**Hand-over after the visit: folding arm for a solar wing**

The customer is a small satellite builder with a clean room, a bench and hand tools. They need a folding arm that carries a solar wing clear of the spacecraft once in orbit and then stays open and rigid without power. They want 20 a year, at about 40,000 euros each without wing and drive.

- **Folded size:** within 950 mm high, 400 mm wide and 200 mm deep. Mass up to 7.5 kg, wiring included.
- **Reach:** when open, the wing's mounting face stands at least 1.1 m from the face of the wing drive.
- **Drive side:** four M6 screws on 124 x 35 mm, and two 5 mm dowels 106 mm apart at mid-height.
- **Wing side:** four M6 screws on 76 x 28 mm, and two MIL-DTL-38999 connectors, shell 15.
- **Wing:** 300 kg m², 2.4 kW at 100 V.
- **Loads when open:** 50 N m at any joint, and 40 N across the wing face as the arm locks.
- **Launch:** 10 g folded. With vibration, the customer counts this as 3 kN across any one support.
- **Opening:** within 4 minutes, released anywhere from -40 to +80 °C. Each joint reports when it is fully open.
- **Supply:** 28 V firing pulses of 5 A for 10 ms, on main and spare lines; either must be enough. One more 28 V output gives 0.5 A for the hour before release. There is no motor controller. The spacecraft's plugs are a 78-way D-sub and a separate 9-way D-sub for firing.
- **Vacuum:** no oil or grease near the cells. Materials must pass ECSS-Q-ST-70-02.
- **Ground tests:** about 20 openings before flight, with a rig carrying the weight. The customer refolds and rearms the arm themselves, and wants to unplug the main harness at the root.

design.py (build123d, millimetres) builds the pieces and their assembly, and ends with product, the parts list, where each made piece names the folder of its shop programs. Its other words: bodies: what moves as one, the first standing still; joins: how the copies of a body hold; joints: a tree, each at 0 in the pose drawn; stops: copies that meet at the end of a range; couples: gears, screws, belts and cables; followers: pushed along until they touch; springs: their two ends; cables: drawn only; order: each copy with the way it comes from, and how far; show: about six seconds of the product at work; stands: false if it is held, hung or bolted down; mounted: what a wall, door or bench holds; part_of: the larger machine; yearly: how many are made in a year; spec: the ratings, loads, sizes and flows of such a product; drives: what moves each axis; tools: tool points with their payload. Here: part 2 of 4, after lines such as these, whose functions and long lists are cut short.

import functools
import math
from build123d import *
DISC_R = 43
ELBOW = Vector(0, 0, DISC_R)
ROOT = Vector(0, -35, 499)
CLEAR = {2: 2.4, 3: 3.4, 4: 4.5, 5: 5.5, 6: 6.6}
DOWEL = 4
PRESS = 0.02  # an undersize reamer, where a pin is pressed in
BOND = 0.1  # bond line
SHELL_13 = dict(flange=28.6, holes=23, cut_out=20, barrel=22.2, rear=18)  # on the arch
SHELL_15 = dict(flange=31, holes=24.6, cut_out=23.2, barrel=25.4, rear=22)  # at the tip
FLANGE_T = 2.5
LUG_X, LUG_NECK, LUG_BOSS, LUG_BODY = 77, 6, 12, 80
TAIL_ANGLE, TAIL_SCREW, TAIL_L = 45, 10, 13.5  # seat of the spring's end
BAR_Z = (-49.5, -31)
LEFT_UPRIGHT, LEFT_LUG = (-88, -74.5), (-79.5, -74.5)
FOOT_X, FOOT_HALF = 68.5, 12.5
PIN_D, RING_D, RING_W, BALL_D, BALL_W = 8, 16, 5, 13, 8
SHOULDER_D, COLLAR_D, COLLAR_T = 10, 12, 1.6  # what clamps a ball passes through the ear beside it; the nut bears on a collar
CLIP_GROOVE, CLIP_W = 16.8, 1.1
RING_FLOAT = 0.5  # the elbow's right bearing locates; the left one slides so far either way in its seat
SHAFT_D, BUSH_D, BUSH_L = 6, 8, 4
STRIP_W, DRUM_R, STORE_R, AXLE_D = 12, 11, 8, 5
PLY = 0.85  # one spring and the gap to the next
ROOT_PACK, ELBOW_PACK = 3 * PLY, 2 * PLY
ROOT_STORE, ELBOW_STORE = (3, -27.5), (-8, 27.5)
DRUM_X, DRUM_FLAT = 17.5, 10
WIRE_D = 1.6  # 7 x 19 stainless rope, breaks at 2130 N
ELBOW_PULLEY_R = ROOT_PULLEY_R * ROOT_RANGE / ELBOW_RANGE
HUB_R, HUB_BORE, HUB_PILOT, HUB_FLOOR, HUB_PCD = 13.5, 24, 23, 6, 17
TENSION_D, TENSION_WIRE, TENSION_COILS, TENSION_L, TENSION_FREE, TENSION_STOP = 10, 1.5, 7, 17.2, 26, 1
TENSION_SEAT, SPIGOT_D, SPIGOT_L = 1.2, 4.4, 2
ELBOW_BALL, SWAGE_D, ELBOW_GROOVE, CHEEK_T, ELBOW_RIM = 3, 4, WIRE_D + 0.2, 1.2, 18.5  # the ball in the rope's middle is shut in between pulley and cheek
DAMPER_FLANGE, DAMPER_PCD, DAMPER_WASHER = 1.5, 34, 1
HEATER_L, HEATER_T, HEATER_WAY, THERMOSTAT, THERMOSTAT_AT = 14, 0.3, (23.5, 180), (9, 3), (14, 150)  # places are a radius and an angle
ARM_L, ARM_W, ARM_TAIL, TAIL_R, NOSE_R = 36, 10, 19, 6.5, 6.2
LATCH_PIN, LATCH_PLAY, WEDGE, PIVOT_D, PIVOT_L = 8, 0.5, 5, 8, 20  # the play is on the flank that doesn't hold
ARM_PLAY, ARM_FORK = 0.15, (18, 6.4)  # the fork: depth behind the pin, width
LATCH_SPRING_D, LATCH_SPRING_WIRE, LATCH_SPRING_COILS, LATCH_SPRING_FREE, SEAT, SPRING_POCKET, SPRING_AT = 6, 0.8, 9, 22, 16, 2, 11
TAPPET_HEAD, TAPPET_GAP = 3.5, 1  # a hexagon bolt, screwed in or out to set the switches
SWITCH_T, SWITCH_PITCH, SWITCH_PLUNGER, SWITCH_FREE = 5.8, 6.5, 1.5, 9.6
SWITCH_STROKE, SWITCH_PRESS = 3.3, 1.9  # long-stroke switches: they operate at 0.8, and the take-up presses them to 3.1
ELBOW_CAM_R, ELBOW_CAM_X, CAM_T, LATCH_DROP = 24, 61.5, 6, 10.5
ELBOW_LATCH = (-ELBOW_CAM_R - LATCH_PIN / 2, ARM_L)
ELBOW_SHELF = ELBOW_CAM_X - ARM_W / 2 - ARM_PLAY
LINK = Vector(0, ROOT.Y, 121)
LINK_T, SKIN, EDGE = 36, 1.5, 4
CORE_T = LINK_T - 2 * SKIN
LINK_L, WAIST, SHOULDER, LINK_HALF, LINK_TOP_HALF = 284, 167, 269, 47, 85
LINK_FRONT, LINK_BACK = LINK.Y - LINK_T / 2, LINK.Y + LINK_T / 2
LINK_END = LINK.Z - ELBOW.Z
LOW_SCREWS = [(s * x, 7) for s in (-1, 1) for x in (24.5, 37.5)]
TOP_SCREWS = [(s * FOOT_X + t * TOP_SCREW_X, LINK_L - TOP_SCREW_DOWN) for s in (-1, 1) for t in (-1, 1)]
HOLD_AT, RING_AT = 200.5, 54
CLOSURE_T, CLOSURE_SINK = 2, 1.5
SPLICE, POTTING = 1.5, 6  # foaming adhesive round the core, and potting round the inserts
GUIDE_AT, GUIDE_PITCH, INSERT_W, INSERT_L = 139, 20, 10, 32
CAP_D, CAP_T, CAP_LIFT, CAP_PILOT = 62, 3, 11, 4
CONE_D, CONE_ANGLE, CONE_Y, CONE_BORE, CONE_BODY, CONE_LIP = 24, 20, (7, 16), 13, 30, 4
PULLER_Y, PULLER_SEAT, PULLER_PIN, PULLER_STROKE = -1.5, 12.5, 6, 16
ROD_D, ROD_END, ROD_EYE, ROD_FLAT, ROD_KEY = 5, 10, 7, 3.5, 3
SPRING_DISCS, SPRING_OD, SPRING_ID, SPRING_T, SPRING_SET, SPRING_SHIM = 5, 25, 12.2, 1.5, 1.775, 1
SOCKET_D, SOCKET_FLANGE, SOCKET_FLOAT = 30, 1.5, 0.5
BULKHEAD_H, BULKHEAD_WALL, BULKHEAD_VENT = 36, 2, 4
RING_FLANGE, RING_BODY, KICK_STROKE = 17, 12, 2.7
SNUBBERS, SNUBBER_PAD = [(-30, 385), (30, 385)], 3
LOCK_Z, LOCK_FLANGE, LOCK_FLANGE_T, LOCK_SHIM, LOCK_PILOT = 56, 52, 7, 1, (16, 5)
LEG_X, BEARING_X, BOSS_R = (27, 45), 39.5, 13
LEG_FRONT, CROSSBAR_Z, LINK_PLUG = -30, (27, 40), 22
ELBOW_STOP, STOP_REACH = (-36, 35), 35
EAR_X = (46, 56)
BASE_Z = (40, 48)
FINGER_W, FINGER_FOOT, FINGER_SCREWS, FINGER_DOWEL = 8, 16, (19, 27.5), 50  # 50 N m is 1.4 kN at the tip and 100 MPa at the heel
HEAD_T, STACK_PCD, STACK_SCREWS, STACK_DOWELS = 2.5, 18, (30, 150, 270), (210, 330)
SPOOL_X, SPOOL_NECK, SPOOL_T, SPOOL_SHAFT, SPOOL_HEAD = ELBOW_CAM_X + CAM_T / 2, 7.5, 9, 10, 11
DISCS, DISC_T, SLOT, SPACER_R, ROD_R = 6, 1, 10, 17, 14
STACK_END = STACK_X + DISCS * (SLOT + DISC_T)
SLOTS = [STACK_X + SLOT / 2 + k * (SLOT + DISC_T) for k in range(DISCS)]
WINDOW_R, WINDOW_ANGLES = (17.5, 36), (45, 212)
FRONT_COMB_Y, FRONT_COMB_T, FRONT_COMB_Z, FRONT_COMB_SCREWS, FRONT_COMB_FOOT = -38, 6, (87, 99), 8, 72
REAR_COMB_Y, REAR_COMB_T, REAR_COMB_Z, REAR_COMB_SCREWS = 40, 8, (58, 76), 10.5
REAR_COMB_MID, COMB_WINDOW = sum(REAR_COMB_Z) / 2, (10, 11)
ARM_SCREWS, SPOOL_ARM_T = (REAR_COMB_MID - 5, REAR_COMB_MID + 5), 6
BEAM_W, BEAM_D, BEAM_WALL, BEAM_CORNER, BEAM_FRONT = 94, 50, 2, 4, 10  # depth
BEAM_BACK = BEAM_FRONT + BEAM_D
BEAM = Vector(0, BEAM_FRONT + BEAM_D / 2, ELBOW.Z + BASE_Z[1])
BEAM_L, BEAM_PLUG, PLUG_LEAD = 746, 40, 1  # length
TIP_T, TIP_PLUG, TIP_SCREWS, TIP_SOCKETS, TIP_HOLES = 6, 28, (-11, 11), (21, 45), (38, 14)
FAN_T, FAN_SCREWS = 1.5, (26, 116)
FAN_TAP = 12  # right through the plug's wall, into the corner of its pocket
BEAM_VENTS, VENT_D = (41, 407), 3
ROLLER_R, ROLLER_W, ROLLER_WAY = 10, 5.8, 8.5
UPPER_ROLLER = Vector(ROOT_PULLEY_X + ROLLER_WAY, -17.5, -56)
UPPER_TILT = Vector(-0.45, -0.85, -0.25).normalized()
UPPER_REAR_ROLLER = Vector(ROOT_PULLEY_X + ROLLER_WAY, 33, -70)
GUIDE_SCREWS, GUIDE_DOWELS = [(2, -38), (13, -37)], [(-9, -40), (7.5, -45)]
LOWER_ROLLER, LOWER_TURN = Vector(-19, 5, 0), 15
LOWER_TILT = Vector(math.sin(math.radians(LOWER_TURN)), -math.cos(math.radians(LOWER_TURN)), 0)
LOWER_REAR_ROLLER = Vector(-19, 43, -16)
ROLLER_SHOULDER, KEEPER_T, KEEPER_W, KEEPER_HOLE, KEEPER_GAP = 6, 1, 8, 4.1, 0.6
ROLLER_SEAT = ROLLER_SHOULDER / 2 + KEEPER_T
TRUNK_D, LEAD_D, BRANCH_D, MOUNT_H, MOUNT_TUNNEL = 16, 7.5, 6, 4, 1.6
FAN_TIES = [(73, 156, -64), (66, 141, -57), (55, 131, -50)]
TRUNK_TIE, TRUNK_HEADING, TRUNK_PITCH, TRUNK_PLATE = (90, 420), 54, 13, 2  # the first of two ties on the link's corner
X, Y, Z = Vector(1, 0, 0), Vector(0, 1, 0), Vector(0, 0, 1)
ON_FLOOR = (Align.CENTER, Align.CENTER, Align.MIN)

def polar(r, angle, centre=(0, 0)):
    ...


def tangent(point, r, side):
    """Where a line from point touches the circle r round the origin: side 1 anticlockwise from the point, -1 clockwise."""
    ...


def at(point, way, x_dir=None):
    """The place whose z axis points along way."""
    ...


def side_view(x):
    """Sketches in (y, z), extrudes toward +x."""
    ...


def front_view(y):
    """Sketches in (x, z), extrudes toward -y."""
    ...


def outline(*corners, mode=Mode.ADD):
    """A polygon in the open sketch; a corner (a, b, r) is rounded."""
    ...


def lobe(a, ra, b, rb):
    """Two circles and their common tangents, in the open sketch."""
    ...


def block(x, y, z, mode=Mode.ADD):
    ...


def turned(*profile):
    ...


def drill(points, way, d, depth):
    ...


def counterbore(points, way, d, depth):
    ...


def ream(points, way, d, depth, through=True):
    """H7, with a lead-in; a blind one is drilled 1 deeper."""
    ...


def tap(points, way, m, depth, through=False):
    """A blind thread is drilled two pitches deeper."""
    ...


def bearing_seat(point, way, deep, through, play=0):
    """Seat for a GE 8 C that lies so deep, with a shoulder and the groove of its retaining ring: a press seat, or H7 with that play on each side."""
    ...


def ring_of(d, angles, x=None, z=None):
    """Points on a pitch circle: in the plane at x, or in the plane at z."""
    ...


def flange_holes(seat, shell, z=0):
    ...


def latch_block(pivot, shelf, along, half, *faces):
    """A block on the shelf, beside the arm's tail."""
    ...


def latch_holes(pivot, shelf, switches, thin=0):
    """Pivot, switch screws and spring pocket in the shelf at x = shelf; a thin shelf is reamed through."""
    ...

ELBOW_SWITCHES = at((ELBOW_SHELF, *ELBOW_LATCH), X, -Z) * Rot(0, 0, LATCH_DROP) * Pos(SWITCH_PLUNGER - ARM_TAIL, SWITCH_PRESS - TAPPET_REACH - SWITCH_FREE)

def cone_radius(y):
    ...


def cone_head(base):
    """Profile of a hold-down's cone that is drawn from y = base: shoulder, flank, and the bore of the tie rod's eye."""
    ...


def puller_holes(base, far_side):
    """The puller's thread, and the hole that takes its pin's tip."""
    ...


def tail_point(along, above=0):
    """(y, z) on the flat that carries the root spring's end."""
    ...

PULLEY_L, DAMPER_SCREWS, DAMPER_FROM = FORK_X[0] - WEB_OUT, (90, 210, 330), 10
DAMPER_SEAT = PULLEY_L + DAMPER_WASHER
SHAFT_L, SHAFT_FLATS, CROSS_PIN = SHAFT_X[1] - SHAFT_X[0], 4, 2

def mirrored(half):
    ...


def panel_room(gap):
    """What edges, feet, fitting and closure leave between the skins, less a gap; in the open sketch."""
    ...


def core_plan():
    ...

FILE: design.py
def make_core_splice():
    """Foams up in the cure, and joins the core to everything round it."""
    with BuildPart() as splice:
        with BuildSketch():
            panel_room(0)
            add(core_plan(), mode=Mode.SUBTRACT)
            with Locations((EDGE - LINK_HALF, GUIDE_AT)):
                Rectangle(2 * INSERT_W, INSERT_L, mode=Mode.SUBTRACT)
        extrude(amount=CORE_T / 2, both=True)
        drill([(LINK_HALF, GUIDE_AT + s * GUIDE_PITCH / 2, 0) for s in (-1, 1)], -X, CLEAR[3], EDGE + SPLICE)  # the vents go through
    return splice.part


def make_edge_closure():
    """Closes the core between the feet, under polyimide film."""
    with BuildPart() as closure:
        Box(2 * (FOOT_X - FOOT_HALF - BOND), CORE_T, CLOSURE_T, align=ON_FLOOR)
    return closure.part


def make_guide_insert():
    with BuildPart() as insert:
        block((0, INSERT_W), (-CORE_T / 2, CORE_T / 2), (-INSERT_L / 2, INSERT_L / 2))
        tap([(0, 0, s * GUIDE_PITCH / 2) for s in (-1, 1)], X, 3, INSERT_W, through=True)
    return insert.part


def make_tie_base():
    with BuildPart() as base:
        with BuildSketch():
            Circle(6)
            RectangleRounded(7, 19, 1.5)
            fillet([v for v in vertices() if abs(abs(v.X) - 3.5) < 0.01 and abs(v.Y) < 6], 2.2)
        extrude(amount=3)
        block((-7, 7), (-2, 2), (0, 1.4), mode=Mode.SUBTRACT)  # tunnel for lacing tape
    return base.part


CONE_HOLLOW = (24, -10)  # its diameter and floor


def make_hold_down_cone():
    """Drawn from the link's rear skin, on which its flange bears; it is potted in the core."""
    r, front, (hollow, floor) = CONE_BODY / 2, -LINK_T - CAP_PILOT, CONE_HOLLOW
    with BuildPart() as cone:
        turned((0, floor), (hollow / 2, floor), (hollow / 2, front), (r - 0.7, front), (r, front + 0.7), (r, 0), (r + CONE_LIP, 0), (r + CONE_LIP, 2), (r, 2), *cone_head(LINK_BACK))
        block((PULLER_SEAT, r), (-r, r), (2, CONE_Y[0] - LINK_BACK), mode=Mode.SUBTRACT)
        puller_holes(LINK_BACK, r)
        tap([(0, 0, floor)], Z, 5, 11)
    return cone.part


def make_hold_down_cap():
    """Drawn toward the link. Its hub clamps the link on the cone's flange."""
    r, hub, pilot, floor, bore = CAP_D / 2, CONE_BODY / 2 + CONE_LIP, CONE_BODY / 2 + 0.1, CAP_LIFT - CAP_PILOT - 1, CLEAR[5] / 2
    with BuildPart() as cap:
        turned((pilot + 0.5, CAP_LIFT), (hub - 0.3, CAP_LIFT), (hub, CAP_LIFT - 0.3), (hub, 0), (r - 0.5, 0), (r, -0.5), (r, 0.8 - CAP_T), (r - 0.8, -CAP_T), (bore, -CAP_T),
               (bore, floor), (pilot, floor), (pilot, CAP_LIFT - 0.5))
    return cap.part


# A socket and what it holds are drawn along z, from the beam's front face toward the cone.
SPRING_FLOOR, ROD_SHOULDER, KEY_AT = -27, -25, (0, ROD_FLAT + ROD_KEY / 2 + 0.05, -18)
SPRING_TOP = SPRING_FLOOR - SPRING_SHIM - SPRING_DISCS * SPRING_SET
SLEEVE_END, EYE_AT = SPRING_TOP - 3, BEAM_FRONT - PULLER_Y


def make_beam_socket():
    """The preload goes from the springs straight to its cone; the nut is reached from the beam's back."""
    r, back, floor, room, bore = SOCKET_D / 2, -BEAM_D, BEAM_FRONT - CONE_Y[1] - 1, SPRING_OD / 2 + 0.25, ROD_END / 2 + 0.1
    seat = lambda z: (cone_radius(BEAM_FRONT - z), z)
    with BuildPart() as socket:
        turned((room + 0.3, back), (r - 0.7, back), (r, back + 0.7), (r, 0), (r + CONE_LIP, 0), (r + CONE_LIP, SOCKET_FLANGE), seat(SOCKET_FLANGE), seat(floor), (bore + 0.5, floor),
               (bore, floor - 0.5), (bore, SPRING_FLOOR), (room, SPRING_FLOOR), (room, back + 0.3))
        counterbore([Vector(KEY_AT) + X * r], -X, 5, 2.5)
        ream([Vector(KEY_AT) + X * (r - 2.5)], -X, ROD_KEY - PRESS, SOCKET_D - 2.5)
    return socket.part


def make_spring_sleeve():
    """Takes the nut's thrust to the disc springs, and guides them. Its end stops 0.4 past the preload."""
    r, bore, end = SPRING_ID / 2 - 0.1, ROD_D / 2 + 0.15, SPRING_FLOOR - 0.4
    with BuildPart() as sleeve:
        turned((bore, SLEEVE_END), (r + 2.5, SLEEVE_END), (r + 3, SLEEVE_END + 0.5), (r + 3, SPRING_TOP), (r, SPRING_TOP), (r, end - 0.3), (r - 0.3, end), (bore, end))
    return sleeve.part


def make_tie_rod():
    """Drawn from its eye. A key pin on its flat turns the eye to the puller's pin and takes the nut's torque; pushed home on the floor
    of the cone, the eye is at the pin's depth. After release, the nut and the flat's end keep it in the socket."""
    tip, shoulder, r, big = 1.5 - BEAM_D - EYE_AT, ROD_SHOULDER - EYE_AT, ROD_D / 2, ROD_END / 2
    with BuildPart() as rod:
        turned((0, tip), (r - 0.6, tip), (r, tip + 0.6), (r, shoulder), (big - 0.5, shoulder), (big, shoulder + 0.5), (big, ROD_EYE - 1), (big - 1, ROD_EYE), (0, ROD_EYE))
        block((-big, big), (ROD_FLAT, big), (shoulder, shoulder + 2 * (KEY_AT[2] - ROD_SHOULDER)), mode=Mode.SUBTRACT)
        ream([(big, 0, 0)], -X, PULLER_PIN + 0.1, ROD_END)
    return rod.part


def trunk_point(along, across=0):
    """(x, z) so far up the trunk from its first tie on the link."""
    return polar(across, -TRUNK_HEADING, polar(along, 90 - TRUNK_HEADING, TRUNK_TIE))


TRUNK_SCREWS = [(x, LINK.Z + z) for x, z in TOP_SCREWS if x > 0]


def make_trunk_bracket():
    """Lies under the front screws of the fixed foot, and reaches out behind the trunk."""
    (left, z), (right, _), half, end = *TRUNK_SCREWS, TRUNK_D / 2, TRUNK_PITCH + 5
    with BuildPart() as bracket:
        with BuildSketch():
            outline((left - 5.5, z + 5.5, 4), (left - 5.5, z - 5.5, 4), (right + 3, z - 5.5, 6), (*trunk_point(-5, half), 10), (*trunk_point(end, half), 3), (*trunk_point(end, -half), 3),
                    trunk_point(-24, -half), (left + 2, z + 5.5, 3))
            with Locations(*TRUNK_SCREWS):
                Circle(CLEAR[5] / 2, mode=Mode.SUBTRACT)
            with Locations(*[Location(trunk_point(along, s * 4.2), -TRUNK_HEADING) for along in (0, TRUNK_PITCH) for s in (-1, 1)]):
                RectangleRounded(2.7, 3.4, 0.3, mode=Mode.SUBTRACT)
        extrude(amount=TRUNK_PLATE)
    return bracket.part


KICK_NOSE = BEAM_FRONT - 0.3
RING_L = KICK_NOSE - 3 - LINK_FRONT


def make_ring_insert():
    """Drawn from the link's front face; it carries the kick-off plunger."""
    r = RING_BODY / 2
    with BuildPart() as insert:
        turned((4, -1.2), (RING_FLANGE / 2 - 0.5, -1.2), (RING_FLANGE / 2, -0.7), (RING_FLANGE / 2, 0), (r, 0), (r, RING_L - 0.5), (r - 0.5, RING_L), (3.375, RING_L), (3.375, -0.6))
        tap([(0, 0, RING_L)], -Z, 8, 21)
    return insert.part


SNUBBER_L = BEAM_FRONT - LINK_BACK - SNUBBER_PAD + 0.3


def make_snubber_post():
    with BuildPart() as post:
        turned((0, -BEAM_WALL), (2.7, -BEAM_WALL), (3, 0.3 - BEAM_WALL), (3, 0), (10, 0), (10, 1.5), (6, 4), (6, SNUBBER_L), (0, SNUBBER_L))
    return post.part


GUIDE_WEB = (-103, -95)
GUIDE_FRONT, GUIDE_HOLES = -17, [(-99.5, -33), (-99.5, -44)]


def make_upper_guide():
    """Carries the upper rollers."""
    inner, top, low = LEFT_UPRIGHT[0], -30, -63
    rear = UPPER_REAR_ROLLER - Y * ROLLER_SEAT
    with BuildPart() as guide:
        block((GUIDE_WEB[1], inner), (-15, 19), (BAR_Z[0], top))
        block((-113, GUIDE_WEB[1]), (GUIDE_FRONT, -3), (low, top))
        with BuildSketch(side_view(GUIDE_WEB[0])):
            outline((GUIDE_FRONT, top), (GUIDE_FRONT, low), (rear.Y - 11, low, 3.2), (rear.Y - 11, rear.Z - 5), (rear.Y, rear.Z - 5), (rear.Y, rear.Z + 5), (19, top))
        extrude(amount=GUIDE_WEB[1] - GUIDE_WEB[0])
        block((-113, GUIDE_WEB[0]), (rear.Y - 11, rear.Y), (rear.Z - 5, rear.Z + 5))
        counterbore([UPPER_ROLLER + UPPER_TILT * 9], -UPPER_TILT, 2 * ROLLER_R + 5, 9 + ROLLER_SEAT)
        tap([UPPER_ROLLER - UPPER_TILT * ROLLER_SEAT], -UPPER_TILT, 4, 9)
        tap([rear], -Y, 4, 11, through=True)
        drill([(x, GUIDE_FRONT, z) for x, z in GUIDE_HOLES], Y, 2.5, 5)
        drill([(GUIDE_WEB[0], *p) for p in GUIDE_SCREWS], X, CLEAR[5], inner - GUIDE_WEB[0])
        ream([(inner, *p) for p in GUIDE_DOWELS], -X, DOWEL, 6, through=False)
    return guide.part


def make_lower_guide():
    front, rear = LOWER_ROLLER - LOWER_TILT * ROLLER_SEAT, LOWER_REAR_ROLLER - Y * ROLLER_SEAT
    on_face = lambda x: (x, front.Y + (x - front.X) * math.tan(math.radians(LOWER_TURN)))
    with BuildPart() as guide:
        with BuildSketch(Plane.XY.offset(-25)):
            outline((0, -5), (0, rear.Y), (-26, rear.Y), on_face(-26), (*on_face(-3), 3.2), (-3, -5))
        extrude(amount=45)
        with BuildSketch(side_view(-26)):
            outline((-5, -14, 2), (10, -14), (rear.Y, -25), (rear.Y, 2), (10, 16), (-5, 16, 2))
            fillet(vertices().sort_by_distance((10, -14, 0))[0], 8)
        extrude(amount=26, mode=Mode.INTERSECT)
        with BuildSketch(front_view(rear.Y)):  # rounded shoulder
            outline((0, -25), (0, 16), (-26, 16, 10), (-26, -25))
        extrude(amount=rear.Y + 5, mode=Mode.INTERSECT)
        drill([(-3, 0, s * GUIDE_PITCH / 2) for s in (-1, 1)], X, CLEAR[3], 3)
        tap([front], -LOWER_TILT, 4, 9)
        tap([rear], -Y, 4, 9)
    return guide.part


def make_guide_roller():
    h, root, bore = ROLLER_W / 2, ROLLER_WAY - WIRE_D / 2, 2.55
    with BuildPart() as roller:
        turned((bore, -h), (ROLLER_R - 0.4, -h), (ROLLER_R, 0.4 - h), (ROLLER_R, -1.5), (root, -1.5), (root, 1.5), (ROLLER_R, 1.5), (ROLLER_R, h - 0.4), (ROLLER_R - 0.4, h), (bore, h))
    return roller.part


KEEPER_REACH = ROLLER_R + KEEPER_GAP


def make_rope_keeper():
    """Clamped under a roller's screw; its tab closes the groove where the rope runs."""
    t, high = KEEPER_T, KEEPER_T + ROLLER_SHOULDER
    with BuildPart() as keeper:
        with BuildSketch(front_view(0)):
            outline((0, 0), (KEEPER_REACH + t, 0, 2 * t), (KEEPER_REACH + t, high), (KEEPER_REACH, high), (KEEPER_REACH, t, t), (0, t))
        extrude(amount=KEEPER_W / 2, both=True)
        Cylinder(KEEPER_W / 2, t, align=ON_FLOOR)
        drill([(0, 0, t)], -Z, KEEPER_HOLE, t)
    return keeper.part


def make_latch_arm():
    """Pivot at the origin, the pin along +x, the cam or catch toward +y."""
    with BuildPart() as arm:
        with BuildSketch():
            lobe((-ARM_TAIL, 0), TAIL_R, (0, 0), TAIL_R)
            lobe((0, 0), TAIL_R, (ARM_L, 0), NOSE_R)
        extrude(amount=ARM_W / 2, both=True)
        block((ARM_L - ARM_FORK[0], ARM_L + NOSE_R + 1), (-TAIL_R, TAIL_R), (-ARM_FORK[1] / 2, ARM_FORK[1] / 2), mode=Mode.SUBTRACT)
        ream([(0, 0, ARM_W / 2)], -Z, PIVOT_D + 2 * PRESS, ARM_W)
        ream([(ARM_L, 0, ARM_W / 2)], -Z, LATCH_PIN - PRESS, ARM_W)
        counterbore([(-SPRING_AT, TAIL_R, 0)], -Y, LATCH_SPRING_D + 0.4, SPRING_POCKET)
        tap([(-ARM_TAIL, -TAIL_R, 0)], Y, 5, 2 * TAIL_R, through=True)
    return arm.part


LATCH_SPRING_L = SEAT - TAIL_R + 2 * SPRING_POCKET


def make_spring_seat():
    """Centres one end of a tension spring and guides the wire's stud. The inner one's spigot sits in the lug, and the noses of a pair are its stop."""
    r, rim, nose, back = TENSION_D / 2 - TENSION_WIRE - 0.15, TENSION_D / 2 - 0.3, (TENSION_L - TENSION_STOP) / 2, -TENSION_SEAT - SPIGOT_L
    with BuildPart() as seat:
        turned((1.6, back), (SPIGOT_D / 2, back), (SPIGOT_D / 2, -TENSION_SEAT), (rim, -TENSION_SEAT), (rim, 0), (r, 0), (r, nose - 0.5), (r - 0.5, nose), (1.6, nose))
    return seat.part


def coil(d, wire, length):
    with BuildPart() as spring:
        Cylinder(d / 2, length, align=ON_FLOOR)
        Cylinder(d / 2 - wire, length, align=ON_FLOOR, mode=Mode.SUBTRACT)
    return spring.part


def make_latch_spring():
    return coil(LATCH_SPRING_D, LATCH_SPRING_WIRE, LATCH_SPRING_L)


def make_tension_spring():
    return coil(TENSION_D, TENSION_WIRE, TENSION_L)


# ---------------------------------------------------------------- Elbow
FITTING_HALF = LINK_HALF - EDGE
FITTING_Y = (LINK_FRONT + SKIN, LINK_BACK - SKIN)


def make_link_fitting():
    front, back = FITTING_Y
    chin, nape, step = (LEG_FRONT, 7), (3, 42), 44
    with BuildPart() as fitting:
        with BuildSketch(side_view(0)):
            outline((front, LINK_END + LINK_PLUG), (front, 67), (LEG_FRONT, step, 10.5), chin, tangent(chin, BOSS_R, 1), tangent(nape, BOSS_R, -1), nape, (back, 66, 10.5), (back, LINK_END + LINK_PLUG))
            Circle(BOSS_R)
        extrude(amount=LEG_X[1], both=True)
        for s in (-1, 1):
            block((s * FITTING_HALF, s * LEG_X[1]), (front, 20), (64, LINK_END + LINK_PLUG), mode=Mode.SUBTRACT)
        with BuildSketch(front_view(BOSS_R)):  # window above the crossbar, and the room of the drums below it
            outline(*mirrored([(LEG_X[0], CROSSBAR_Z[1], 4.2), (LEG_X[0], 67, 4.2), (18.5, 67), (18.5, LINK_END - 1, 4.2)]))
            outline(*mirrored([(LEG_X[0], -20), (LEG_X[0], CROSSBAR_Z[0], 4.2)]))
        extrude(amount=BOSS_R - front, mode=Mode.SUBTRACT)
        block((-LEG_X[0], LEG_X[0]), (LEG_FRONT + 8, BOSS_R), (0, 50), mode=Mode.SUBTRACT)
        with BuildSketch(front_view(-11)):  # slot in the right leg
            outline((31, -20), (41, -20), (41, CROSSBAR_Z[0] - 1, 4.2), (31, CROSSBAR_Z[0] - 1, 4.2))
        extrude(amount=20, mode=Mode.SUBTRACT)
        with BuildSketch(side_view(LEG_X[1])):  # shelf of the latch
            outline((-35, 27), (-19, 27), (-19, 41, 3.2), (-5, 41), (-5, 53), (-12, 58), (-54, 58), (-54, 42), (-35, 42, 3.2))
        extrude(amount=ELBOW_SHELF - LEG_X[1])
        latch_block(ELBOW_LATCH, ELBOW_SHELF, -SPRING_AT, 5, SEAT, SEAT + 5.5)
        for s in (-1, 1):
            bearing_seat((s * LEG_X[1], 0, 0), X * -s, LEG_X[1] - BEARING_X + RING_W / 2, LEG_X[1] - LEG_X[0], RING_FLOAT if s < 0 else 0)
            ream([(s * LEG_X[1], *ELBOW_STORE)], X * -s, AXLE_D - PRESS, LEG_X[1] - LEG_X[0])
            tap([(s * FITTING_HALF, FRONT_COMB_Y + t * FRONT_COMB_SCREWS, FRONT_COMB_FOOT) for t in (-1, 1)], X * -s, 4, 8.5)
            tap([(x, ROOT.Y + s * CORE_T / 2, LINK_END + z) for x, z in LOW_SCREWS], Y * -s, 5, 10)
        tap([(s * ELBOW_STOP[0], LEG_FRONT, ELBOW_STOP[1]) for s in (-1, 1)], Y, 5, 13)  # the stop screw takes the left one
        drill([(0, LEG_FRONT, sum(CROSSBAR_Z) / 2 - 1)], Y, 2, 8)
        drill([(-40, LEG_FRONT, z) for z in (10, 15)], Y, 2.5, 5)
        tap([(FITTING_STRAP[0], back, FITTING_STRAP[1])], -Y, 3, 7)
        latch_holes(ELBOW_LATCH, ELBOW_SHELF, ELBOW_SWITCHES)
    return fitting.part


FITTING_STRAP, BASE_STRAP = (-33, 73), (-22, 44)


def beam_section(inset):
    RectangleRounded(BEAM_W - 2 * inset, BEAM_D - 2 * inset, BEAM_CORNER - 1)


def make_beam_fitting():
    low, top = BASE_Z
    with BuildPart() as fitting:
        block((-EAR_X[1], EAR_X[1]), (BEAM_FRONT, BEAM_BACK), BASE_Z)
        for x in (-EAR_X[1], EAR_X[0]):
            with BuildSketch(side_view(x)):
                a, b = (BEAM_FRONT, top), (BEAM_BACK, low)
                outline(a, tangent(a, BOSS_R, 1), tangent(b, BOSS_R, -1), b, (BEAM_BACK, top))
                Circle(BOSS_R)
            extrude(amount=EAR_X[1] - EAR_X[0])
        with BuildSketch(Plane.XY.offset(top)):  # plug in the beam
            with Locations((0, BEAM.Y)):
                beam_section(BEAM_WALL + BOND)
                with Locations((0, -3)):
                    RectangleRounded(62, 32, 7, mode=Mode.SUBTRACT)
        extrude(amount=BEAM_PLUG)
        chamfer(fitting.faces().sort_by(Axis.Z)[-1].outer_wire().edges(), PLUG_LEAD)
        for s in (-1, 1):
            ream([(s * EAR_X[1], 0, 0)], X * -s, SHOULDER_D, EAR_X[1] - EAR_X[0])
            tap(ring_of(STACK_PCD, STACK_SCREWS, x=s * EAR_X[1]), X * -s, 3, EAR_X[1] - EAR_X[0], through=True)
            ream(ring_of(STACK_PCD, STACK_DOWELS, x=s * EAR_X[1]), X * -s, DOWEL - PRESS, EAR_X[1] - EAR_X[0])
            tap([(s * (BEAM_W / 2 - BEAM_WALL - BOND), REAR_COMB_Y + t * REAR_COMB_SCREWS, REAR_COMB_MID) for t in (-1, 1)], X * -s, 4, 10)
        tap([(s * FAN_SCREWS[0], BEAM_BACK - BEAM_WALL - BOND, FAN_SCREWS[1] - ELBOW.Z) for s in (-1, 1)], -Y, 4, FAN_TAP, through=True)
        tap([(ELBOW_STOP[0], y, low) for y in FINGER_SCREWS], Z, 4, 10.5)
        ream([(ELBOW_STOP[0], FINGER_DOWEL, low)], Z, DOWEL - PRESS, 6.5, through=False)
        tap([(BASE_STRAP[0], BEAM_FRONT, BASE_STRAP[1])], Y, 3, 7)
    return fitting.part


def make_stop_finger():
    """Comes round under the elbow and meets the stop screw."""
    top, heel, tip = BASE_Z[0], BASE_Z[0] - FINGER_FOOT, -DISC_R
    with BuildPart() as finger:
        with BuildSketch(side_view(0)):
            outline((15, top), (15, heel), (STOP_REACH, heel, 3.2), (STOP_REACH, tip), (STOP_REACH + 10, tip, 3), (BEAM_BACK, heel, 10), (BEAM_BACK, top))
        extrude(amount=FINGER_W / 2, both=True)
        block((-1.6, 1.6), (STOP_REACH, 50), (tip, tip + 4.5), mode=Mode.SUBTRACT)  # forked tip
        drill([(0, y, top) for y in FINGER_SCREWS], -Z, CLEAR[4], FINGER_FOOT)
        ream([(0, FINGER_DOWEL, top)], -Z, DOWEL, 6.5, through=False)
    return finger.part


# The pieces on the elbow's axis are drawn along z, outward, with y up.
DRUM_END, ELBOW_STUD = DRUM_X - STRIP_W / 2 - 1.5, 6.5
ELBOW_SHOULDER, DRUM_NOSE = BEARING_X + BALL_W / 2 - EAR_X[1], BEARING_X - BALL_W / 2


def stack_holes(z, depth):
    drill(ring_of(STACK_PCD, STACK_SCREWS, z=z), -Z, CLEAR[3], depth)
    ream(ring_of(STACK_PCD, STACK_DOWELS, z=z), -Z, DOWEL, depth)


def make_elbow_pin():
    """Its shoulder reaches through the ear to the bearing's ball."""
    r, big, neck, tip = PIN_D / 2 - 0.01, SHOULDER_D / 2 - 0.01, DRUM_END + 0.5 - EAR_X[1], DRUM_END + 0.5 - ELBOW_STUD - EAR_X[1]
    with BuildPart() as pin:
        turned((0, tip), (2.3, tip), (3, tip + 0.7), (3, neck - 2), (2.3, neck - 2), (2.3, neck), (r - 0.5, neck), (r, neck + 0.5), (r, ELBOW_SHOULDER), (big - 0.2, ELBOW_SHOULDER),
               (big, ELBOW_SHOULDER + 0.2), (big, 0), (12.5, 0), (12.5, HEAD_T), (0, HEAD_T))
        stack_holes(HEAD_T, HEAD_T)
        tap([(r, 0, DRUM_X - EAR_X[1])], -X, 3, 2 * r, through=True)
    return pin.part


def make_output_drum():
    """Drawn from its middle. Its nose finds the leg's bore and bears on the ball; the strip's screw goes into the pin and keys the drum."""
    h, bore, nose, pilot, end = STRIP_W / 2 + 0.5, PIN_D / 2, DRUM_NOSE - DRUM_X, RING_D / 2 - 1.25, DRUM_END - COLLAR_T - DRUM_X
    with BuildPart() as drum:
        turned((bore, end), (COLLAR_D / 2, end), (COLLAR_D / 2, -h - 1), (DRUM_R + 1.5, -h - 1), (DRUM_R + 1.5, -h), (DRUM_R, -h), (DRUM_R, h), (DRUM_R + 1.5, h), (DRUM_R + 1.5, h + 1),
               (pilot, h + 1), (pilot, nose - 3), (SHOULDER_D / 2, nose), (bore + 0.2, nose), (bore, nose - 0.2))
        block((DRUM_FLAT, 15), (-15, 15), (-h - 1, h + 1), mode=Mode.SUBTRACT)
        drill([(DRUM_FLAT, 0, 0)], -X, CLEAR[3], DRUM_FLAT + DRUM_R)
    return drum.part

def make_elbow_storage_drum():
    h, seat, rim, bore = LEG_X[0] - 0.15, STRIP_W / 2 + 0.3, STORE_R + 2 * ELBOW_PACK, AXLE_D / 2 + 0.05
    half = [(rim - 0.4, h), (rim, h - 0.4), (rim, DRUM_X + seat), (STORE_R, DRUM_X + seat), (STORE_R, DRUM_X - seat), (rim, DRUM_X - seat)]
    with BuildPart() as drum:
        turned((bore, h), *half, *((r, -z) for r, z in half[::-1]), (bore, -h))
    return drum.part


# Where the pin touches the slot's flank with the elbow open: y points to the pin's middle, x out of the slot.
FLANK = Location(polar(ARM_L, 90 + LATCH_DROP, (-ELBOW_LATCH[0], -ELBOW_LATCH[1])), LATCH_DROP - WEDGE) * Pos(0, -LATCH_PIN / 2)
FLANK_L = 3.2


def make_elbow_cam():
    """The pin wedges on the flank toward the pivot, short of the slot's end."""
    width = LATCH_PIN + LATCH_PLAY
    with BuildPart() as cam:
        with BuildSketch():
            Circle(ELBOW_CAM_R)
            with Locations(FLANK * Pos(FLANK_L, width / 2)):
                SlotCenterToCenter(4 * FLANK_L, width, mode=Mode.SUBTRACT)
            with Locations(FLANK * Pos(-FLANK_L - 1.3, 1.6)):  # run-out of the grinding wheel
                Circle(2.1, mode=Mode.SUBTRACT)
        extrude(amount=CAM_T)
        ream([(0, 0, CAM_T)], -Z, SPOOL_HEAD, CAM_T)
        stack_holes(CAM_T, CAM_T)
    return cam.part


PULLEY_T, SWAGE_AT = CAM_T - CHEEK_T, polar(ELBOW_PULLEY_R, 180 - ELBOW_BALL)


def make_elbow_pulley():
    """The cheek closes its groove. The rope's ball, far too thick for the groove, lies in a hole across it."""
    root, bore, side = ELBOW_PULLEY_R - WIRE_D / 2, SPOOL_HEAD / 2, PULLEY_T - ELBOW_GROOVE
    with BuildPart() as pulley:
        turned((bore, 0), (12.5, 0), (12.5, side - CHEEK_T), (ELBOW_RIM, side - CHEEK_T), (ELBOW_RIM, side), (root, side), (root, PULLEY_T), (bore, PULLEY_T))
        stack_holes(PULLEY_T, PULLEY_T)
        counterbore([(*SWAGE_AT, PULLEY_T)], -Z, SWAGE_D + 0.05, PULLEY_T - side + CHEEK_T + 0.3)
    return pulley.part


def make_pulley_cheek():
    with BuildPart() as cheek:
        with BuildSketch():
            Circle(ELBOW_RIM)
            for points, d in (([(0, 0)], SPOOL_HEAD + 0.3), (ring_of(STACK_PCD, STACK_SCREWS, z=0), CLEAR[3]), (ring_of(STACK_PCD, STACK_DOWELS, z=0), DOWEL + 0.2), ([SWAGE_AT], SWAGE_D + 0.1)):
                with Locations(*points):
                    Circle(d / 2, mode=Mode.SUBTRACT)
        extrude(amount=CHEEK_T)
    return cheek.part


STACK_SINK, SPOOL_HUB = 3.2, 2.5


def make_spool_flange():
    bore = SPOOL_SHAFT / 2
    with BuildPart() as flange:
        turned((SPOOL_HEAD / 2, 0), (12, 0), (12, SPOOL_HUB), (19.5, SPOOL_HUB), (20, SPOOL_HUB + 0.5), (20, SPOOL_NECK), (DISC_R, SPOOL_NECK), (DISC_R, SPOOL_T), (bore, SPOOL_T), (bore, 2), (SPOOL_HEAD / 2, 2))
        drill(ring_of(STACK_PCD, STACK_SCREWS, z=SPOOL_T), -Z, CLEAR[3], SPOOL_T)
        counterbore(ring_of(STACK_PCD, STACK_SCREWS, z=SPOOL_T), -Z, 6, STACK_SINK)
        ream(ring_of(STACK_PCD, STACK_DOWELS, z=SPOOL_T), -Z, DOWEL, SPOOL_T)
        tap([(0, ROD_R, SPOOL_T)], -Z, 3, SPOOL_T - SPOOL_HUB, through=True)
    return flange.part


def make_spool_shaft():
    """Drawn from the flange's inner face; its head is the pilot in the cam or pulley."""
    r, head, end = SPOOL_SHAFT / 2 - 0.02, SPOOL_HEAD / 2 - 0.04, STACK_END - SPOOL_X - 0.5
    with BuildPart() as shaft:
        turned((0, -3), (head - 0.5, -3), (head, -2.5), (head, 2), (r, 2), (r, end - 0.5), (r - 0.5, end), (0, end))
        tap([(0, 0, end)], -Z, 5, 11)
    return shaft.part


def make_guide_disc():
    """The cable crosses to the next slot through the window, which lets the coil grow and the crossing travel 90 degrees."""
    with BuildSketch() as window:
        Circle(WINDOW_R[1])
        Circle(WINDOW_R[0], mode=Mode.SUBTRACT)
        outline((0, 0), *(polar(3 * DISC_R, a) for a in (WINDOW_ANGLES[0], sum(WINDOW_ANGLES) / 2, WINDOW_ANGLES[1])), mode=Mode.INTERSECT)
        fillet(vertices(), BRANCH_D / 2 + 1)
    with BuildPart() as disc:
        with BuildSketch():
            Circle(DISC_R)
            Circle(SPOOL_SHAFT / 2 + 0.15, mode=Mode.SUBTRACT)
            with Locations((0, ROD_R)):
                Circle(CLEAR[3] / 2, mode=Mode.SUBTRACT)
            add(window.sketch, mode=Mode.SUBTRACT)
        extrude(amount=DISC_T)
    return disc.part


def make_disc_spacer():
    bore = SPOOL_SHAFT / 2 + 0.05
    with BuildPart() as spacer:
        turned((bore, 0), (SPACER_R, 0), (SPACER_R, SLOT), (bore + 0.4, SLOT), (bore, SLOT - 0.4))
        drill([(0, ROD_R, SLOT)], -Z, CLEAR[3], SLOT)
    return spacer.part


COMB_FOOT = 9


def make_front_comb():
    """Drawn for the right side, with y from its middle; turned round, it serves on the left."""
    low, top = FRONT_COMB_Z
    with BuildPart() as comb:
        block((FITTING_HALF, FITTING_HALF + COMB_FOOT), (-FRONT_COMB_SCREWS - 5, FRONT_COMB_SCREWS + 5), (FRONT_COMB_FOOT - 6, LINK_END - 0.5))
        with BuildSketch(front_view(FRONT_COMB_T / 2)):
            outline((LINK_HALF + 1, FRONT_COMB_FOOT - 6), (57, FRONT_COMB_FOOT - 6), (70, low, 6), (SLOTS[4] + 7, low, 2), (SLOTS[4] + 7, top, 2), (LINK_HALF + 1, top))
        extrude(amount=FRONT_COMB_T)
        drill([(FITTING_HALF, s * FRONT_COMB_SCREWS, FRONT_COMB_FOOT) for s in (-1, 1)], X, CLEAR[4], COMB_FOOT)
    return comb.part


def make_rear_comb():
    with BuildPart() as comb:
        block((BEAM_W / 2, BEAM_W / 2 + 5), (-REAR_COMB_SCREWS - 4.5, REAR_COMB_SCREWS + 4.5), REAR_COMB_Z)
        block((BEAM_W / 2, STACK_END), (-REAR_COMB_T / 2, REAR_COMB_T / 2), REAR_COMB_Z)
        drill([(BEAM_W / 2, s * REAR_COMB_SCREWS, REAR_COMB_MID) for s in (-1, 1)], X, CLEAR[4], 5)
        with BuildSketch(front_view(0)):  # windows between the tie mounts
            with Locations(*[(x, REAR_COMB_MID) for x in SLOTS[::2]]):
                RectangleRounded(*COMB_WINDOW, 2.2)
        extrude(amount=REAR_COMB_T / 2, both=True, mode=Mode.SUBTRACT)
        drill([(x, -REAR_COMB_T / 2, REAR_COMB_MID) for x in SLOTS[1::2]], Y, 2, REAR_COMB_T)  # keys the adhesive of a mount
        tap([(STACK_END, 0, z) for z in ARM_SCREWS], -X, 3, 7)
    return comb.part


def make_spool_arm():
    """Drawn as seen from the right; it ties the end of a disc stack to the rear comb."""
    with BuildPart() as arm:
        with BuildSketch():
            lobe((0, ROD_R), 5, (REAR_COMB_Y, REAR_COMB_MID), 10)
        extrude(amount=SPOOL_ARM_T)
        drill([(0, ROD_R, SPOOL_ARM_T), *((REAR_COMB_Y, z, SPOOL_ARM_T) for z in ARM_SCREWS)], -Z, CLEAR[3], SPOOL_ARM_T)
    return arm.part


# ---------------------------------------------------------------- Beam
HOLD_Z, SOCKET_Z = HOLD_DOWNS = LINK.Z + HOLD_AT, ROOT.Z + LOCK_Z
SOCKET_HOLE = SOCKET_D + 2 * SOCKET_FLOAT


def make_beam():
    w, d = BEAM_W / 2, BEAM_D / 2
    with BuildPart() as beam:
        with BuildSketch():
            RectangleRounded(BEAM_W, BEAM_D, BEAM_CORNER)
            RectangleRounded(BEAM_W - 2 * BEAM_WALL, BEAM_D - 2 * BEAM_WALL, BEAM_CORNER - BEAM_WALL, mode=Mode.SUBTRACT)
        extrude(amount=BEAM_L)
        for s in (-1, 1):
            drill([(s * w, REAR_COMB_Y - BEAM.Y + t * REAR_COMB_SCREWS, REAR_COMB_MID - BASE_Z[1]) for t in (-1, 1)]
                  + [(s * w, y, BEAM_L - TIP_PLUG / 2) for y in TIP_SCREWS], X * -s, CLEAR[4], BEAM_WALL)
        drill([(s * FAN_SCREWS[0], d, FAN_SCREWS[1] - BEAM.Z) for s in (-1, 1)], -Y, CLEAR[4], BEAM_WALL)
        for s in (-1, 1):
            drill([(0, s * d, z - BEAM.Z) for z in HOLD_DOWNS], Y * -s, SOCKET_HOLE, BEAM_WALL)
            drill([(s * w, 0, z - BEAM.Z) for z in HOLD_DOWNS], X * -s, VENT_D, BEAM_WALL)  # the bulkheads' adhesive is injected here
        drill([(s * BEAM_VENTS[0], -d, BEAM_VENTS[1] - BEAM.Z) for s in (-1, 1)], Y, VENT_D, BEAM_WALL)
        drill([(x, -d, z - BEAM.Z) for x, z in SNUBBERS], Y, 6 + 2 * BOND, BEAM_WALL)
    return beam.part


def make_bulkhead():
    """Bonded to all four walls of the beam; its webs take a socket's load to the side walls."""
    inner, outer, deep = SOCKET_HOLE / 2 + 2.5, BEAM_W / 2 - BEAM_WALL - BOND - BULKHEAD_WALL, BEAM_D - 2 * (BEAM_WALL + BOND + BULKHEAD_WALL)
    pockets = [(s * (inner + outer) / 2, 0) for s in (-1, 1)]
    with BuildPart() as bulkhead:
        with BuildSketch():
            beam_section(BEAM_WALL + BOND)
        extrude(amount=BULKHEAD_H / 2, both=True)
        chamfer([e for face in bulkhead.faces().filter_by(Axis.Z) for e in face.edges()], PLUG_LEAD / 2)
        for s in (-1, 1):
            with BuildSketch(Plane.XY.offset(s * BULKHEAD_WALL / 2)):
                with Locations(*pockets):
                    RectangleRounded(outer - inner, deep, 5.2)
            extrude(amount=s * BULKHEAD_H, mode=Mode.SUBTRACT)
        Cylinder(SOCKET_HOLE / 2, BEAM_D, rotation=(90, 0, 0), mode=Mode.SUBTRACT)
        drill([(*p, BULKHEAD_WALL / 2) for p in pockets], -Z, BULKHEAD_VENT, BULKHEAD_WALL)
    return bulkhead.part


def make_fan_plate():
    """Gathers the branches on the beam's back; drawn from the line of its screws."""
    with BuildPart() as plate:
        with BuildSketch():
            outline(*mirrored([(46, -7, 4), (66, 12, 6), (85, 42, 5), (74, 52, 5), (46, 58, 6)]))
            with Locations((0, 30)):
                RectangleRounded(70, 36, 8, mode=Mode.SUBTRACT)
            with Locations(*[(s * FAN_SCREWS[0], 0) for s in (-1, 1)]):
                Circle(CLEAR[4] / 2, mode=Mode.SUBTRACT)
            with Locations(*[Location((s * x, z - FAN_SCREWS[1]), -s * heading) for s in (-1, 1) for x, z, heading in FAN_TIES]):  # a slot under each tie
                SlotOverall(10, 3.2, mode=Mode.SUBTRACT)
        extrude(amount=FAN_T)
    return plate.part


def tip_sockets():
    return [at((s * TIP_SOCKETS[0], TIP_SOCKETS[1], TIP_T), Z) for s in (-1, 1)]


def make_tip_fitting():
    """Flange for the wing, with a shelf for its two connectors."""
    w = BEAM_W / 2
    with BuildPart() as fitting:
        with BuildSketch():
            outline(*mirrored([(w, -BEAM_D / 2, 4), (w, TIP_SOCKETS[1] + SHELL_15["flange"] / 2 + 2, 8)]))
        extrude(amount=TIP_T)
        with BuildSketch():
            beam_section(BEAM_WALL + BOND)
            RectangleRounded(62, 38, 7, mode=Mode.SUBTRACT)
        extrude(amount=-TIP_PLUG)
        chamfer(fitting.faces().sort_by(Axis.Z)[0].outer_wire().edges(), PLUG_LEAD)
        tap([(s * TIP_HOLES[0], t * TIP_HOLES[1], TIP_T) for s in (-1, 1) for t in (-1, 1)], -Z, 6, 11)
        drill([(0, 0, TIP_T)], -Z, 6, TIP_T)  # vent
        for s in (-1, 1):
            tap([(s * (w - BEAM_WALL - BOND), y, -TIP_PLUG / 2) for y in TIP_SCREWS], X * -s, 4, 9)
        for seat in tip_sockets():
            drill([seat.position], -Z, SHELL_15["cut_out"], TIP_T)
            tap(flange_holes(seat, SHELL_15), -Z, 3, TIP_T, through=True)
    return fitting.part


# ---------------------------------------------------------------- Bought parts
CAP_HEADS = {2: (3.8, 1.5), 3: (5.5, 2.5), 4: (7, 3), 5: (8.5, 4)}  # ISO 4762: head, socket
BUTTON_HEADS = {3: (5.7, 1.65, 2), 4: (7.6, 2.2, 2.5), 5: (9.5, 2.75, 3)}  # ISO 7380: head, height, socket
WASHER_5 = (5.3, 10, 1)  # ISO 7089
NUT_FLATS = {3: 5.5, 5: 8, 6: 10}


def hexagon(flats, z, height, mode=Mode.ADD):
    with BuildSketch(Plane.XY.offset(z)) as six:
        RegularPolygon(flats / 2, 6, major_radius=False)
    extrude(six.sketch, height, mode=mode)


def shank(m, length):
    return (0, -length), (0.38 * m, -length), (m / 2, 0.12 * m - length), (m / 2, 0)


@functools.cache
def make_cap_screw(m, length):
    head, socket = CAP_HEADS[m]
    with BuildPart() as screw:
        turned(*shank(m, length), (head / 2, 0), (head / 2, 0.9 * m), (0.45 * head, m), (0, m))
        hexagon(socket, m, -0.55 * m, Mode.SUBTRACT)
    return screw.part


@functools.cache
def make_button_screw(m, length):
    head, high, socket = BUTTON_HEADS[m]
    with BuildPart() as screw:
        with BuildSketch(Plane.XZ):
            with BuildLine():
                Polyline((0.22 * head + 0.2, high), (0, high), *shank(m, length), (head / 2, 0), (head / 2, 0.15 * high))
                RadiusArc((head / 2, 0.15 * high), (0.22 * head + 0.2, high), -0.6 * head)
            make_face()
        revolve(axis=Axis.Z)
        hexagon(socket, high, -0.6 * high, Mode.SUBTRACT)
    return screw.part


@functools.cache
def make_set_screw(m, length):
    with BuildPart() as screw:
        turned(*shank(m, length), (0, 0))
        hexagon(m / 2, 0, -0.6 * m, Mode.SUBTRACT)
    return screw.part


@functools.cache
def make_hex_bolt(length):
    """M5."""
    with BuildPart() as bolt:
        turned(*shank(5, length), (0, 0))
        hexagon(NUT_FLATS[5], 0, TAPPET_HEAD)
    return bolt.part


def make_pull_dowel():
    """ISO 8735, tapped at its upper end."""
    with BuildPart() as pin:
        add(make_dowel(PIVOT_D, PIVOT_L))
        tap([(0, 0, PIVOT_L)], -Z, 5, 8.5)
    return pin.part


@functools.cache
def make_shoulder_screw(shoulder):
    with BuildPart() as screw:
        turned(*shank(4, 7), (2.48, 0), (2.48, shoulder), (4.5, shoulder), (4.5, shoulder + 1.2), (4.2, shoulder + 1.5), (0, shoulder + 1.5))
        hexagon(2.5, shoulder + 1.5, -2, Mode.SUBTRACT)
    return screw.part


@functools.cache
def make_nut(m, high):
    with BuildPart() as nut:
        hexagon(NUT_FLATS[m], 0, high)
        Cylinder(m / 2, high, align=ON_FLOOR, mode=Mode.SUBTRACT)
    return nut.part


def make_lock_nut(m, hexagon_high, high):
    with BuildPart() as nut:
        add(make_nut(m, hexagon_high))
        turned((m / 2, hexagon_high), (0.47 * NUT_FLATS[m], hexagon_high), (0.4 * NUT_FLATS[m], high), (m / 2, high))
    return nut.part


@functools.cache
def make_ring(bore, outside, high):
    with BuildPart() as ring:
        turned((bore / 2, 0), (outside / 2, 0), (outside / 2, high), (bore / 2, high))
    return ring.part


@functools.cache
def make_dowel(d, length):
    with BuildPart() as pin:
        turned((0, 0), (0.4 * d, 0), (d / 2, d / 10), (d / 2, length - d / 10), (0.4 * d, length), (0, length))
    return pin.part


def make_bearing_ring():
    with BuildPart() as ring:
        Cylinder(RING_D / 2, RING_W)
        Sphere(BALL_D / 2 + 0.02, mode=Mode.SUBTRACT)
    return ring.part


def make_bearing_ball():
    with BuildPart() as ball:
        Sphere(BALL_D / 2)
        Cylinder(BALL_D, BALL_W, mode=Mode.INTERSECT)
        Cylinder(PIN_D / 2, BALL_W, mode=Mode.SUBTRACT)
    return ball.part


def make_retaining_ring():
    with BuildPart() as ring:
        turned((7, 0), (CLIP_GROOVE / 2, 0), (CLIP_GROOVE / 2, 1), (7, 1))
        block((-2, 2), (0, 9), (0, 1), mode=Mode.SUBTRACT)
    return ring.part


def strip_path(store, pack):
    """Where the strip leaves its coil and meets the output drum, bent the other way: the angle of that point on the drum."""
    return math.degrees(math.atan2(store[1], store[0]) + math.acos((DRUM_R + STORE_R + 2 * pack) / math.hypot(*store)))


def strip(store, pack, end, flat=DRUM_R + 5):
    """Coil, free span and wrap of a pack of springs, up to the angle end; drawn as seen from the right."""
    meet = strip_path(store, pack)
    with BuildSketch() as band:
        for k in range(round(pack / PLY)):
            low, high = k * PLY, (k + 1) * PLY - 0.1
            with BuildSketch(mode=Mode.PRIVATE) as wrap:
                for grow, mode in ((high, Mode.ADD), (low, Mode.SUBTRACT)):
                    with BuildSketch(mode=Mode.PRIVATE) as drum:
                        Circle(DRUM_R + grow)
                        outline((flat + grow, -30), (40, -30), (40, 30), (flat + grow, 30), mode=Mode.SUBTRACT)
                    add(drum.sketch, mode=mode)
                outline((0, 0), *(polar(40, meet + (end - meet) * n / 4) for n in range(5)), mode=Mode.INTERSECT)
            add(wrap.sketch)
            outline(polar(DRUM_R + low, meet), polar(DRUM_R + high, meet), polar(high - STORE_R - 2 * pack, meet, store), polar(low - STORE_R - 2 * pack, meet, store))
            for coil_r in (STORE_R + pack, STORE_R + 2 * pack):
                with BuildSketch(mode=Mode.PRIVATE) as turn:
                    with Locations(store):
                        Circle(coil_r - low)
                        Circle(coil_r - high, mode=Mode.SUBTRACT)
                    outline(store, *(polar(40, meet + 180 + a, store) for a in (0, -40, -80)), mode=Mode.SUBTRACT)
                add(turn.sketch)
        with Locations(Location(polar(STORE_R + pack + 0.05, meet + 60, store), meet + 60)):  # where the turns run into each other
            Rectangle(2 * pack - 0.3, 0.5)
    extrude(band.sketch, STRIP_W / 2, both=True)


def make_root_spring():
    with BuildPart() as spring:
        strip(ROOT_STORE, ROOT_PACK, TAIL_ANGLE)
        with BuildSketch():
            for k in range(round(ROOT_PACK / PLY)):
                low, high = k * PLY, (k + 1) * PLY - 0.1
                outline(tail_point(0, low), tail_point(TAIL_L, low), tail_point(TAIL_L, high), tail_point(0, high))
        extrude(amount=LUG_NECK / 2, both=True)
        drill([(*tail_point(TAIL_SCREW), 0)], (*polar(1, TAIL_ANGLE), 0), 3.2, ROOT_PACK)
    return spring.part


def make_elbow_spring():
    with BuildPart() as spring:
        strip(ELBOW_STORE, ELBOW_PACK, 380, DRUM_FLAT)
        drill([(DRUM_FLAT, 0, 0)], X, 3.2, ELBOW_PACK)
    return spring.part


DAMPER_R = HUB_PILOT / 2 - 0.05


def make_damper_case():
    top = DAMPER_SEAT + DAMPER_FLANGE
    with BuildPart() as case:
        turned((5.05, DAMPER_FROM), (DAMPER_R, DAMPER_FROM), (DAMPER_R, DAMPER_SEAT), (20.5, DAMPER_SEAT), (20.5, top), (8, top), (8, top + 2), (7, top + 3), (0, top + 3),
               (0, 25.1), (9.1, 25.1), (9.1, 17.9), (5.05, 17.9))
        drill(ring_of(DAMPER_PCD, DAMPER_SCREWS, z=top), -Z, CLEAR[3], DAMPER_FLANGE)
    return case.part


def make_thermostat():
    d, high = THERMOSTAT
    with BuildPart() as thermostat:
        turned((0, 0), (d / 2, 0), (d / 2, high - 0.8), (d / 2 - 0.8, high), (0, high))
    return thermostat.part


def make_damper_rotor():
    with BuildPart() as rotor:
        turned((0, DAMPER_FROM), (5, DAMPER_FROM), (5, 18), (9, 18), (9, 25), (0, 25))
        with BuildSketch(Plane.XY.offset(DAMPER_FROM)):
            Circle(SHAFT_D / 2 + 0.5)  # the tongue floats along the wires' pull, which tilts the fork's ear by 0.4 degrees
            Rectangle(SHAFT_FLATS + 0.06, 10, mode=Mode.INTERSECT)
        extrude(amount=7, mode=Mode.SUBTRACT)
    return rotor.part


PULLER_NOSE, PULLER_L, PULLER_TIP, PULLER_SPIGOT = 6, 33, -22, 4


def make_puller_body():
    bore, r = PULLER_PIN / 2 + 0.05, 9
    with BuildPart() as body:
        turned((bore, -PULLER_NOSE), (4.4, -PULLER_NOSE), (5, 0.6 - PULLER_NOSE), (5, 0), (r - 1, 0), (r, 1), (r, PULLER_L - 6), (4, PULLER_L - 6), (4, PULLER_L + PULLER_SPIGOT), (0, PULLER_L + PULLER_SPIGOT),
               (0, 9 + PULLER_STROKE), (5.05, 9 + PULLER_STROKE), (5.05, 5), (bore, 5))
        hexagon(15, PULLER_L - 6, 6)
    return body.part


def make_puller_pin():
    r = PULLER_PIN / 2
    with BuildPart() as pin:
        turned((0, PULLER_TIP), (r - 0.5, PULLER_TIP), (r, PULLER_TIP + 0.5), (r, 5), (5, 5), (5, 9), (0, 9))
    return pin.part


def make_firing_plug():
    """Its coupling ring screws on the puller's keyed spigot."""
    with BuildPart() as plug:
        turned((4, 0.5), (5.5, 0.5), (6, 1), (6, 5), (4.5, 5.5), (4.5, 9), (3.5, 10), (0, 10), (0, PULLER_SPIGOT), (4, PULLER_SPIGOT))
    return plug.part


def make_disc_spring():
    """As it is pressed."""
    with BuildPart() as disc:
        turned((SPRING_OD / 2, 0), (SPRING_OD / 2, SPRING_T), (SPRING_ID / 2, SPRING_SET), (SPRING_ID / 2, SPRING_SET - SPRING_T))
    return disc.part


def make_plunger_body():
    with BuildPart() as body:
        turned((0, -22), (3.2, -22), (4, -21.2), (4, -0.8), (3.2, 0), (1.8, 0), (1.8, -1.2), (2.4, -1.2), (2.4, -16.6), (0, -16.6))
        hexagon(2.5, -22, 2.5, Mode.SUBTRACT)
    return body.part


def make_plunger_pin():
    with BuildPart() as pin:
        turned((0, -2.8), (2.3, -2.8), (2.3, -1.2), (1.75, -1.2), (1.75, 2), (0.8, 3), (0, 3))
    return pin.part


SUB_MICROSWITCH_L = 12.8  # case length
SUB_MICROSWITCH_H = 7.5  # case height
SUB_MICROSWITCH_T = 5.8  # case thickness
SUB_MICROSWITCH_BELOW = 1.5  # mounting holes above the case's foot
SUB_MICROSWITCH_PITCH = 6.5  # between the mounting holes
SUB_MICROSWITCH_HOLE = 2  # mounting hole
SUB_MICROSWITCH_PX = -1.5  # plunger from the middle, along x
SUB_MICROSWITCH_PD = 1.6  # plunger diameter
SUB_MICROSWITCH_TX = [-5.08, 0, 5.08]  # terminals along x
SUB_MICROSWITCH_TERM_W = 1.2  # terminal width
SUB_MICROSWITCH_TERM_L = 3.5  # terminal length
SUB_MICROSWITCH_TERM_T = 0.5  # terminal thickness
SUB_MICROSWITCH_EYE = 0  # hole in the terminal, 0 for none
SUB_MICROSWITCH_FREE = SWITCH_FREE  # actuator's top at rest, above the holes


def make_sub_microswitch_case():
    top = SUB_MICROSWITCH_H - SUB_MICROSWITCH_BELOW
    with BuildPart() as case:
        with Locations((0, top - SUB_MICROSWITCH_H / 2, SUB_MICROSWITCH_T / 2)):
            Box(SUB_MICROSWITCH_L, SUB_MICROSWITCH_H, SUB_MICROSWITCH_T)
        chamfer(case.edges().filter_by(Axis.Z), 0.4)
        with Locations((-SUB_MICROSWITCH_PITCH / 2, 0, SUB_MICROSWITCH_T / 2), (SUB_MICROSWITCH_PITCH / 2, 0, SUB_MICROSWITCH_T / 2)):
            Cylinder(SUB_MICROSWITCH_HOLE / 2, SUB_MICROSWITCH_T, mode=Mode.SUBTRACT)
        with Locations(Location((SUB_MICROSWITCH_PX, top - 1, SUB_MICROSWITCH_T / 2), (90, 0, 0))):
            Cylinder(SUB_MICROSWITCH_PD / 2 + 0.05, 2 * SWITCH_STROKE + 0.6, mode=Mode.SUBTRACT)  # the plunger's guide
        with BuildSketch(Plane.XY.offset(SUB_MICROSWITCH_T - 1.2)):
            with Locations((0, top - SUB_MICROSWITCH_H / 2)):
                Rectangle(SUB_MICROSWITCH_L, SUB_MICROSWITCH_H)
                Rectangle(SUB_MICROSWITCH_L - 0.4, SUB_MICROSWITCH_H - 0.4, mode=Mode.SUBTRACT)
        extrude(amount=0.15, mode=Mode.SUBTRACT)  # joint of case and cover
    return case.part


def make_sub_microswitch_plunger():
    foot = SUB_MICROSWITCH_H - SUB_MICROSWITCH_BELOW - 1.2
    with BuildPart() as plunger:
        with Locations(Location((SUB_MICROSWITCH_PX, (SUB_MICROSWITCH_FREE + foot) / 2, SUB_MICROSWITCH_T / 2), (90, 0, 0))):
            Cylinder(SUB_MICROSWITCH_PD / 2, SUB_MICROSWITCH_FREE - foot)
        fillet(plunger.edges().group_by(Axis.Y)[-1], SUB_MICROSWITCH_PD / 5)
    return plunger.part


def make_sub_microswitch_terminals():
    with BuildPart() as tabs:
        with Locations(*[(x, -SUB_MICROSWITCH_BELOW - SUB_MICROSWITCH_TERM_L / 2, SUB_MICROSWITCH_T / 2) for x in SUB_MICROSWITCH_TX]):
            Box(SUB_MICROSWITCH_TERM_T, SUB_MICROSWITCH_TERM_L, SUB_MICROSWITCH_TERM_W)
        if SUB_MICROSWITCH_EYE:
            with Locations(*[Location((x, -SUB_MICROSWITCH_BELOW - SUB_MICROSWITCH_TERM_L + 2.2, SUB_MICROSWITCH_T / 2), (0, 90, 0)) for x in SUB_MICROSWITCH_TX]):
                Cylinder(SUB_MICROSWITCH_EYE / 2, 2, mode=Mode.SUBTRACT)
    return tabs.part


BARREL, ACCESSORY, BARREL_TOP, BARREL_REAR, PLUG_REAR = SHELL_13["barrel"], SHELL_13["rear"], 19, 14, 27


def make_receptacle(shell):
    r, rear = shell["barrel"] / 2, shell["rear"] / 2
    with BuildPart() as receptacle:
        with BuildSketch():
            RectangleRounded(shell["flange"], shell["flange"], 3)
        extrude(amount=FLANGE_T)
        turned((0, -BARREL_REAR), (rear, -BARREL_REAR), (rear, 1), (r, 1), (r, BARREL_TOP), (r - 2.1, BARREL_TOP), (r - 2.1, 7), (0, 7))
        drill(flange_holes(Location(), shell), Z, 3.3, FLANGE_T)
    return receptacle.part
